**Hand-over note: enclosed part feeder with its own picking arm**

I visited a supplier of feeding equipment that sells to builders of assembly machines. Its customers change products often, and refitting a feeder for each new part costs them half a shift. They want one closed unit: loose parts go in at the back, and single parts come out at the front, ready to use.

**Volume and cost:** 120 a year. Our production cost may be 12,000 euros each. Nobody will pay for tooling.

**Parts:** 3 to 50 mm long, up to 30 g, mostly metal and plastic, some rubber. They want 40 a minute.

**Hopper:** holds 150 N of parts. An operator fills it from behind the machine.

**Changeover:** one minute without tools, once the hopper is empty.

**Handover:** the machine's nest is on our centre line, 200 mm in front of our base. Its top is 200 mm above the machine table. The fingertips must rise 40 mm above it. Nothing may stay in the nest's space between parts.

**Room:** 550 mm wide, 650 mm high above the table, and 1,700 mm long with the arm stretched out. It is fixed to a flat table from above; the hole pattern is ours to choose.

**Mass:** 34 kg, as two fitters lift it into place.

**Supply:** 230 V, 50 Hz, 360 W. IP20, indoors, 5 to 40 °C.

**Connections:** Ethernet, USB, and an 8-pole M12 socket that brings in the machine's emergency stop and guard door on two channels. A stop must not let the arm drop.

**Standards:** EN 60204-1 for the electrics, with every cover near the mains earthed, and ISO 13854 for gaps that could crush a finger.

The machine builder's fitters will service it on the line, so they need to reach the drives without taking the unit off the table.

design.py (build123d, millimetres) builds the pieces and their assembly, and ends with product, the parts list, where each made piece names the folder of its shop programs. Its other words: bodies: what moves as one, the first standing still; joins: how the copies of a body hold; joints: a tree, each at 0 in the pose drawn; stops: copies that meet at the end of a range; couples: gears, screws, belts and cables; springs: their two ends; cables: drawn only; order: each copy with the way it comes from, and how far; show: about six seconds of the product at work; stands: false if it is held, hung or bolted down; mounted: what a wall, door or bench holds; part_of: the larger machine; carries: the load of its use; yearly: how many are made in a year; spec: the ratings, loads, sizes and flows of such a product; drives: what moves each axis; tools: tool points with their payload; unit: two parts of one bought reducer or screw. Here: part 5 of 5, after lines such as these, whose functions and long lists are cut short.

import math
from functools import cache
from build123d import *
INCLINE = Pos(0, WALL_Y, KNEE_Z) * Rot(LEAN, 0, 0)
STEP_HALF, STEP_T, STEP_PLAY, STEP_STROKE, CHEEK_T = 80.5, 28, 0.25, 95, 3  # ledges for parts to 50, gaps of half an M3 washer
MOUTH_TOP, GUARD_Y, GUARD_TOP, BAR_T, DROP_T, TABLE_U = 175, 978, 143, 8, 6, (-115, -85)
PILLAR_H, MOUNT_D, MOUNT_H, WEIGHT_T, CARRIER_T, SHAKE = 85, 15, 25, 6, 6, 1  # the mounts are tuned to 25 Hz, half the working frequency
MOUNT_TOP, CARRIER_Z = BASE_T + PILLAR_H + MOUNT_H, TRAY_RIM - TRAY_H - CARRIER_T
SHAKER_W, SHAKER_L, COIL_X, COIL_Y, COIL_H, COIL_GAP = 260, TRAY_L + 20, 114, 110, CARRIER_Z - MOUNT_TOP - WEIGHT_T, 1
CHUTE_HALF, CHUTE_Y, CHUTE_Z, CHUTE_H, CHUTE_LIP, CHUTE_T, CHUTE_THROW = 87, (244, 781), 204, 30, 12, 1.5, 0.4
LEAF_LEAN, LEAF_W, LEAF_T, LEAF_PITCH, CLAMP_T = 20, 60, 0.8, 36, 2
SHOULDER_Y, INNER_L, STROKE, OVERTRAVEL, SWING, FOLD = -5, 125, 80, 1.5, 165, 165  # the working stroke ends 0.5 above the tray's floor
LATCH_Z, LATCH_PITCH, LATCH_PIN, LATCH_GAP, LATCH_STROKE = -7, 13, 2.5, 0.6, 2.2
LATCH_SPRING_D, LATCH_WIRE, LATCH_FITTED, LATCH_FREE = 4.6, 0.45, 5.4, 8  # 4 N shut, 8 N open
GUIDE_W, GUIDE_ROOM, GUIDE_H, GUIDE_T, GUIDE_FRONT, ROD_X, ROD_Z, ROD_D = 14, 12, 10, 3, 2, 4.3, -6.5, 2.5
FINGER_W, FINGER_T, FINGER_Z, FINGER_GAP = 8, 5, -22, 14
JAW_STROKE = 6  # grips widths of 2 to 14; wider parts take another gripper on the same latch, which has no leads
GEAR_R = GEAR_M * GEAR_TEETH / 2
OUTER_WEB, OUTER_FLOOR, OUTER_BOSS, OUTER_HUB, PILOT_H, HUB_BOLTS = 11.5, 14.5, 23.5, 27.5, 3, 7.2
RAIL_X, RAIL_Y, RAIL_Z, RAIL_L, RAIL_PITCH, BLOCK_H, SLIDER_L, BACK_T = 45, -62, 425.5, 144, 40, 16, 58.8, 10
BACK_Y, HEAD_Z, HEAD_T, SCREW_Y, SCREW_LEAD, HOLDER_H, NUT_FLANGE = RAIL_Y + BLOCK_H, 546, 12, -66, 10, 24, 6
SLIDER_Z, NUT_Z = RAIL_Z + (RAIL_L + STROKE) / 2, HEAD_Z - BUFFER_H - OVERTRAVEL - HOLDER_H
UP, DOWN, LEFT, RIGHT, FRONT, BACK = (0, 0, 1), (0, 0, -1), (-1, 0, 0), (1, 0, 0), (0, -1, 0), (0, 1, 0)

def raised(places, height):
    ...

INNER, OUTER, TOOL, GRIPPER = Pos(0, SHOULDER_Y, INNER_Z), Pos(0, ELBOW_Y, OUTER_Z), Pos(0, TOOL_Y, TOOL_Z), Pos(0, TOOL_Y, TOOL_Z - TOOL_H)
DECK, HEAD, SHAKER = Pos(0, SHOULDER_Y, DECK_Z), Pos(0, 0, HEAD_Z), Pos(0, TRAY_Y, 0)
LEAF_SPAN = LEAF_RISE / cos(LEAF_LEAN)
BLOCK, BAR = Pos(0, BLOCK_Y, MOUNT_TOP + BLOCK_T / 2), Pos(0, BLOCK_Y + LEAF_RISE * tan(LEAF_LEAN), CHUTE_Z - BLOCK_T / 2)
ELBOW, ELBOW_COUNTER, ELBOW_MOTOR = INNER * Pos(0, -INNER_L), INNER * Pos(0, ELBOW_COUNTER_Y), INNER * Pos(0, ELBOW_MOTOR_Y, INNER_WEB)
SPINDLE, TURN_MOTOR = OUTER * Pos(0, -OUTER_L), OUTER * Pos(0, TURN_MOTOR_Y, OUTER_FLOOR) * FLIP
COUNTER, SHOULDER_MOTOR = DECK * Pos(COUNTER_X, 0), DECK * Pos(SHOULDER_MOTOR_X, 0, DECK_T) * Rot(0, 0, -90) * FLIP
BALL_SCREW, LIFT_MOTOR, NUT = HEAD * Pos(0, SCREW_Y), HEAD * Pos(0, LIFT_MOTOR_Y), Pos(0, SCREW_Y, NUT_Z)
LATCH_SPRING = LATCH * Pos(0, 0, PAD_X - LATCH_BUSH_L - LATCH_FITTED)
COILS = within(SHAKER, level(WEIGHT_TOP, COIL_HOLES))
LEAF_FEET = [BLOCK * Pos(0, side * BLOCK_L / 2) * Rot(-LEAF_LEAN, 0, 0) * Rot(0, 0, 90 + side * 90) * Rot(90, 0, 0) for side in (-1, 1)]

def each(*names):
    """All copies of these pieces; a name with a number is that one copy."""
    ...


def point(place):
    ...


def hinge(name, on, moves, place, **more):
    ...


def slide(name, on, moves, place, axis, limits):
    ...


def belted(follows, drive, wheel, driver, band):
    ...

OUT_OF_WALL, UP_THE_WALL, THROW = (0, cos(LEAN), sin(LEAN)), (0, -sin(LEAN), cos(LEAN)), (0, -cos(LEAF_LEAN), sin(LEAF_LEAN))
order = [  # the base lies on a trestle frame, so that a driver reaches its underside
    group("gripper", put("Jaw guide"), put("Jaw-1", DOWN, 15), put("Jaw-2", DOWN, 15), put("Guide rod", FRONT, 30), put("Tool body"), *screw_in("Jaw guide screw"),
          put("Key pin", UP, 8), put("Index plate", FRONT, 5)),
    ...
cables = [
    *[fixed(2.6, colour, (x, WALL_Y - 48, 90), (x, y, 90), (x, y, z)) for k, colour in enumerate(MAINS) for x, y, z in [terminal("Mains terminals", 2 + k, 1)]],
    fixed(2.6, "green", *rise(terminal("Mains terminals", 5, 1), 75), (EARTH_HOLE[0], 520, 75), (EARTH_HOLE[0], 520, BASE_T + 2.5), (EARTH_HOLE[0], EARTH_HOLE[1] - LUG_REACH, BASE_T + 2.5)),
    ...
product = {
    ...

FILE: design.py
    "joints": [
        slide("lift", "frame", "carriage", Pos(0, RAIL_Y + 7, SLIDER_Z), UP, (-STROKE - OVERTRAVEL, OVERTRAVEL)),
        hinge("ball screw", "frame", "ball screw", BALL_SCREW), hinge("lift rotor", "frame", "lift rotor", LIFT_MOTOR),
        hinge("shoulder", "carriage", "inner link", DECK, range=[-SWING, SWING]),  # from about 45 to 140 degrees, the arm passes the frame with its elbow folded
        hinge("shoulder countershaft", "carriage", "shoulder countershaft", COUNTER), hinge("shoulder rotor", "carriage", "shoulder rotor", SHOULDER_MOTOR),
        hinge("elbow", "inner link", "outer link", ELBOW, range=[-FOLD, FOLD]),
        hinge("elbow countershaft", "inner link", "elbow countershaft", ELBOW_COUNTER), hinge("elbow rotor", "inner link", "elbow rotor", ELBOW_MOTOR),
        hinge("tool turn", "outer link", "tool", SPINDLE * Pos(0, 0, OUTER_WEB), range=[-180, 180]), hinge("turn rotor", "outer link", "turn rotor", TURN_MOTOR),
        slide("grip", "tool", "front jaw", GRIPPER * Pos(ROD_X, 0, ROD_Z), BACK, (0, JAW_STROKE)),
        slide("rear jaw", "tool", "rear jaw", GRIPPER * Pos(-ROD_X, 0, ROD_Z), FRONT, (0, JAW_STROKE)), hinge("grip rotor", "tool", "grip rotor", GRIPPER),
        slide("latch", "tool", "latch", LATCH_SPRING, LEFT, (0, LATCH_STROKE)),
        slide("shaker", "frame", "tray", SHAKER * Pos(0, 0, CARRIER_Z), UP, (-SHAKE, SHAKE)),  # out of phase, the coils rock the tray, which conveys the parts
        slide("chute", "frame", "chute", BAR, THROW, (-CHUTE_THROW, CHUTE_THROW)),  # it swings on its leaves, which are straight at mid throw
        slide("step", "frame", "pusher", INCLINE * Pos(0, -17, sum(TABLE_U) / 2), UP_THE_WALL, (0, STEP_STROKE)),
    ],
    "stops": [
        *[{"joint": "lift", "at": at, "between": ["Nut holder-1", buffer]} for at, buffer in ((OVERTRAVEL, "Lift buffer-3"), (-STROKE - OVERTRAVEL, "Lift buffer-1"))],
        *[{"joint": joint, "at": at, "between": [jaw, stop]} for joint, jaw, other in (("grip", "Jaw-1", "Jaw-2"), ("rear jaw", "Jaw-2", "Jaw-1"))
          for at, stop in ((0, "Jaw guide-1"), (JAW_STROKE, other))],
        *[{"joint": "latch", "at": at, "between": ["Latch plunger-1", stop]} for at, stop in ((0, "Tool spindle-1"), (LATCH_STROKE, "Latch bush-1"))],
        *[{"joint": "shaker", "at": at, "between": ["Voice coil plunger-1", "Voice coil-1"]} for at in (-SHAKE, SHAKE)],
        *[{"joint": "step", "at": at, "between": ["Step slide table-1", "Step slide-1"]} for at in (0, STEP_STROKE)],
    ],
    "couples": [
        {"follows": "ball screw", "drive": "lift", "ratio": -360 / SCREW_LEAD, "between": ["Ball screw-1", "Ball nut-1"], "unit": True},
        belted("lift rotor", "ball screw", "Lift pinion", "Lift pulley", "Lift belt"),
        belted("shoulder countershaft", "shoulder", "Shoulder counter pinion", "Shoulder pulley", "Shoulder second belt"),
        belted("shoulder rotor", "shoulder countershaft", "Shoulder pinion", "Shoulder counter pulley", "Shoulder first belt"),
        belted("elbow countershaft", "elbow", "Elbow counter pinion", "Elbow pulley", "Elbow second belt"),
        belted("elbow rotor", "elbow countershaft", "Elbow pinion", "Elbow counter pulley", "Elbow first belt"),
        belted("turn rotor", "tool turn", "Turn pinion", "Spindle pulley", "Turn belt"),
        {"follows": "grip rotor", "drive": "grip", "ratio": math.degrees(1 / GEAR_R), "between": ["Grip pinion-1", "Jaw-1"]},
        {"follows": "rear jaw", "drive": "grip rotor", "ratio": math.radians(GEAR_R), "between": ["Jaw-2", "Grip pinion-1"]},
    ],
    "springs": [
        *[{"copy": f"Shaker spring-{k}", "from": ["frame", point(place)], "to": ["tray", point(place * Pos(0, 0, COIL_H))]} for k, place in enumerate(COILS, 1)],
        {"copy": "Latch spring-1", "from": ["latch", point(LATCH_SPRING)], "to": ["tool", point(LATCH_SPRING * Pos(0, 0, LATCH_FITTED))]},
        *[{"copy": f"Leaf spring-{k}", "from": ["frame", point(place)], "to": ["chute", point(place * Pos(0, LEAF_SPAN))]}
          for k, place in enumerate(raised(LEAF_FEET, LEAF_T / 2) + raised(LEAF_FEET, 1.5 * LEAF_T), 1)],
    ],
    "drives": [
        {"joint": "lift", "by": ["Lift servo-1", "Lift servo shaft-1"], "rated": 170, "peak": 340, "speed": 400, "brake": True},
        {"joint": "shoulder", "by": ["Shoulder servo-1", "Shoulder servo shaft-1"], "rated": 3.6, "peak": 5, "speed": 360},
        {"joint": "elbow", "by": ["Elbow motor-1", "Elbow motor shaft-1"], "rated": 1.2, "peak": 2, "speed": 540},
        {"joint": "tool turn", "by": ["Turn motor-1", "Turn motor shaft-1"], "rated": 0.2, "peak": 0.3, "speed": 1000},
        {"joint": "grip", "by": ["Grip motor-1", "Grip motor shaft-1"], "rated": 24, "peak": 28, "speed": 60},  # 0.045 N m at the pinion's radius of 1.8, shared by both jaws
        {"joint": "shaker", "by": ["Voice coil-1", "Voice coil plunger-1"], "rated": 40, "peak": 40, "speed": 300},  # all four coils of 10.2 N, named by one
        {"joint": "chute", "by": ["Chute magnet-1", "Chute armature-1"], "rated": 40, "peak": 40, "speed": 125},
        {"joint": "step", "by": ["Step slide-1", "Step slide table-1"], "rated": 100, "peak": 100, "speed": 100},
    ],
    "tools": [{"on": "Jaw-1", "at": point(GRIPPER * Pos(0, -FINGER_GAP / 2, FINGER_Z + 2)), "payload_kg": 0.03}],
    "cables": cables,
    "order": order,
    "show": [
        {"move": {"elbow": 150, "step": STEP_STROKE, "shaker": SHAKE, "chute": CHUTE_THROW}, "seconds": 0.7},
        {"move": {"shoulder": 100, "elbow": 150, "step": 0, "shaker": -SHAKE, "chute": -CHUTE_THROW}, "seconds": 0.6},
        {"move": {"shoulder": 135, "elbow": 100, "tool turn": 120, "shaker": 0, "chute": 0}, "seconds": 0.5},
        {"move": {"lift": 0.5 - STROKE}, "seconds": 0.4}, {"move": {"grip": JAW_STROKE - 1}, "seconds": 0.2}, {"move": {"lift": 0}, "seconds": 0.4},
        {"move": {"shoulder": 100, "elbow": 150, "tool turn": 0}, "seconds": 0.5},
        {"move": {"shoulder": -20, "elbow": 130, "step": STEP_STROKE}, "seconds": 0.6},
        {"move": {"shoulder": -20, "elbow": 40, "tool turn": -90, "step": 0}, "seconds": 0.5},
        {"move": {"lift": -60}, "seconds": 0.4}, {"move": {"grip": 0}, "seconds": 0.2}, {"move": {"lift": 0}, "seconds": 0.4},
        {"move": {"shoulder": 0, "elbow": 0, "tool turn": 0}, "seconds": 0.5},
    ],
    "stands": False,
    "mounted": each("Base plate", "Knob screw"),
    "part_of": "assembly machine",
    "carries": [{"on": ["Hopper floor-1"], "newtons": 150}],
    "spec": {"grams": 34000, "size": [500, None, 600], "volts": 230, "watts": 360, "ip": 20},
}
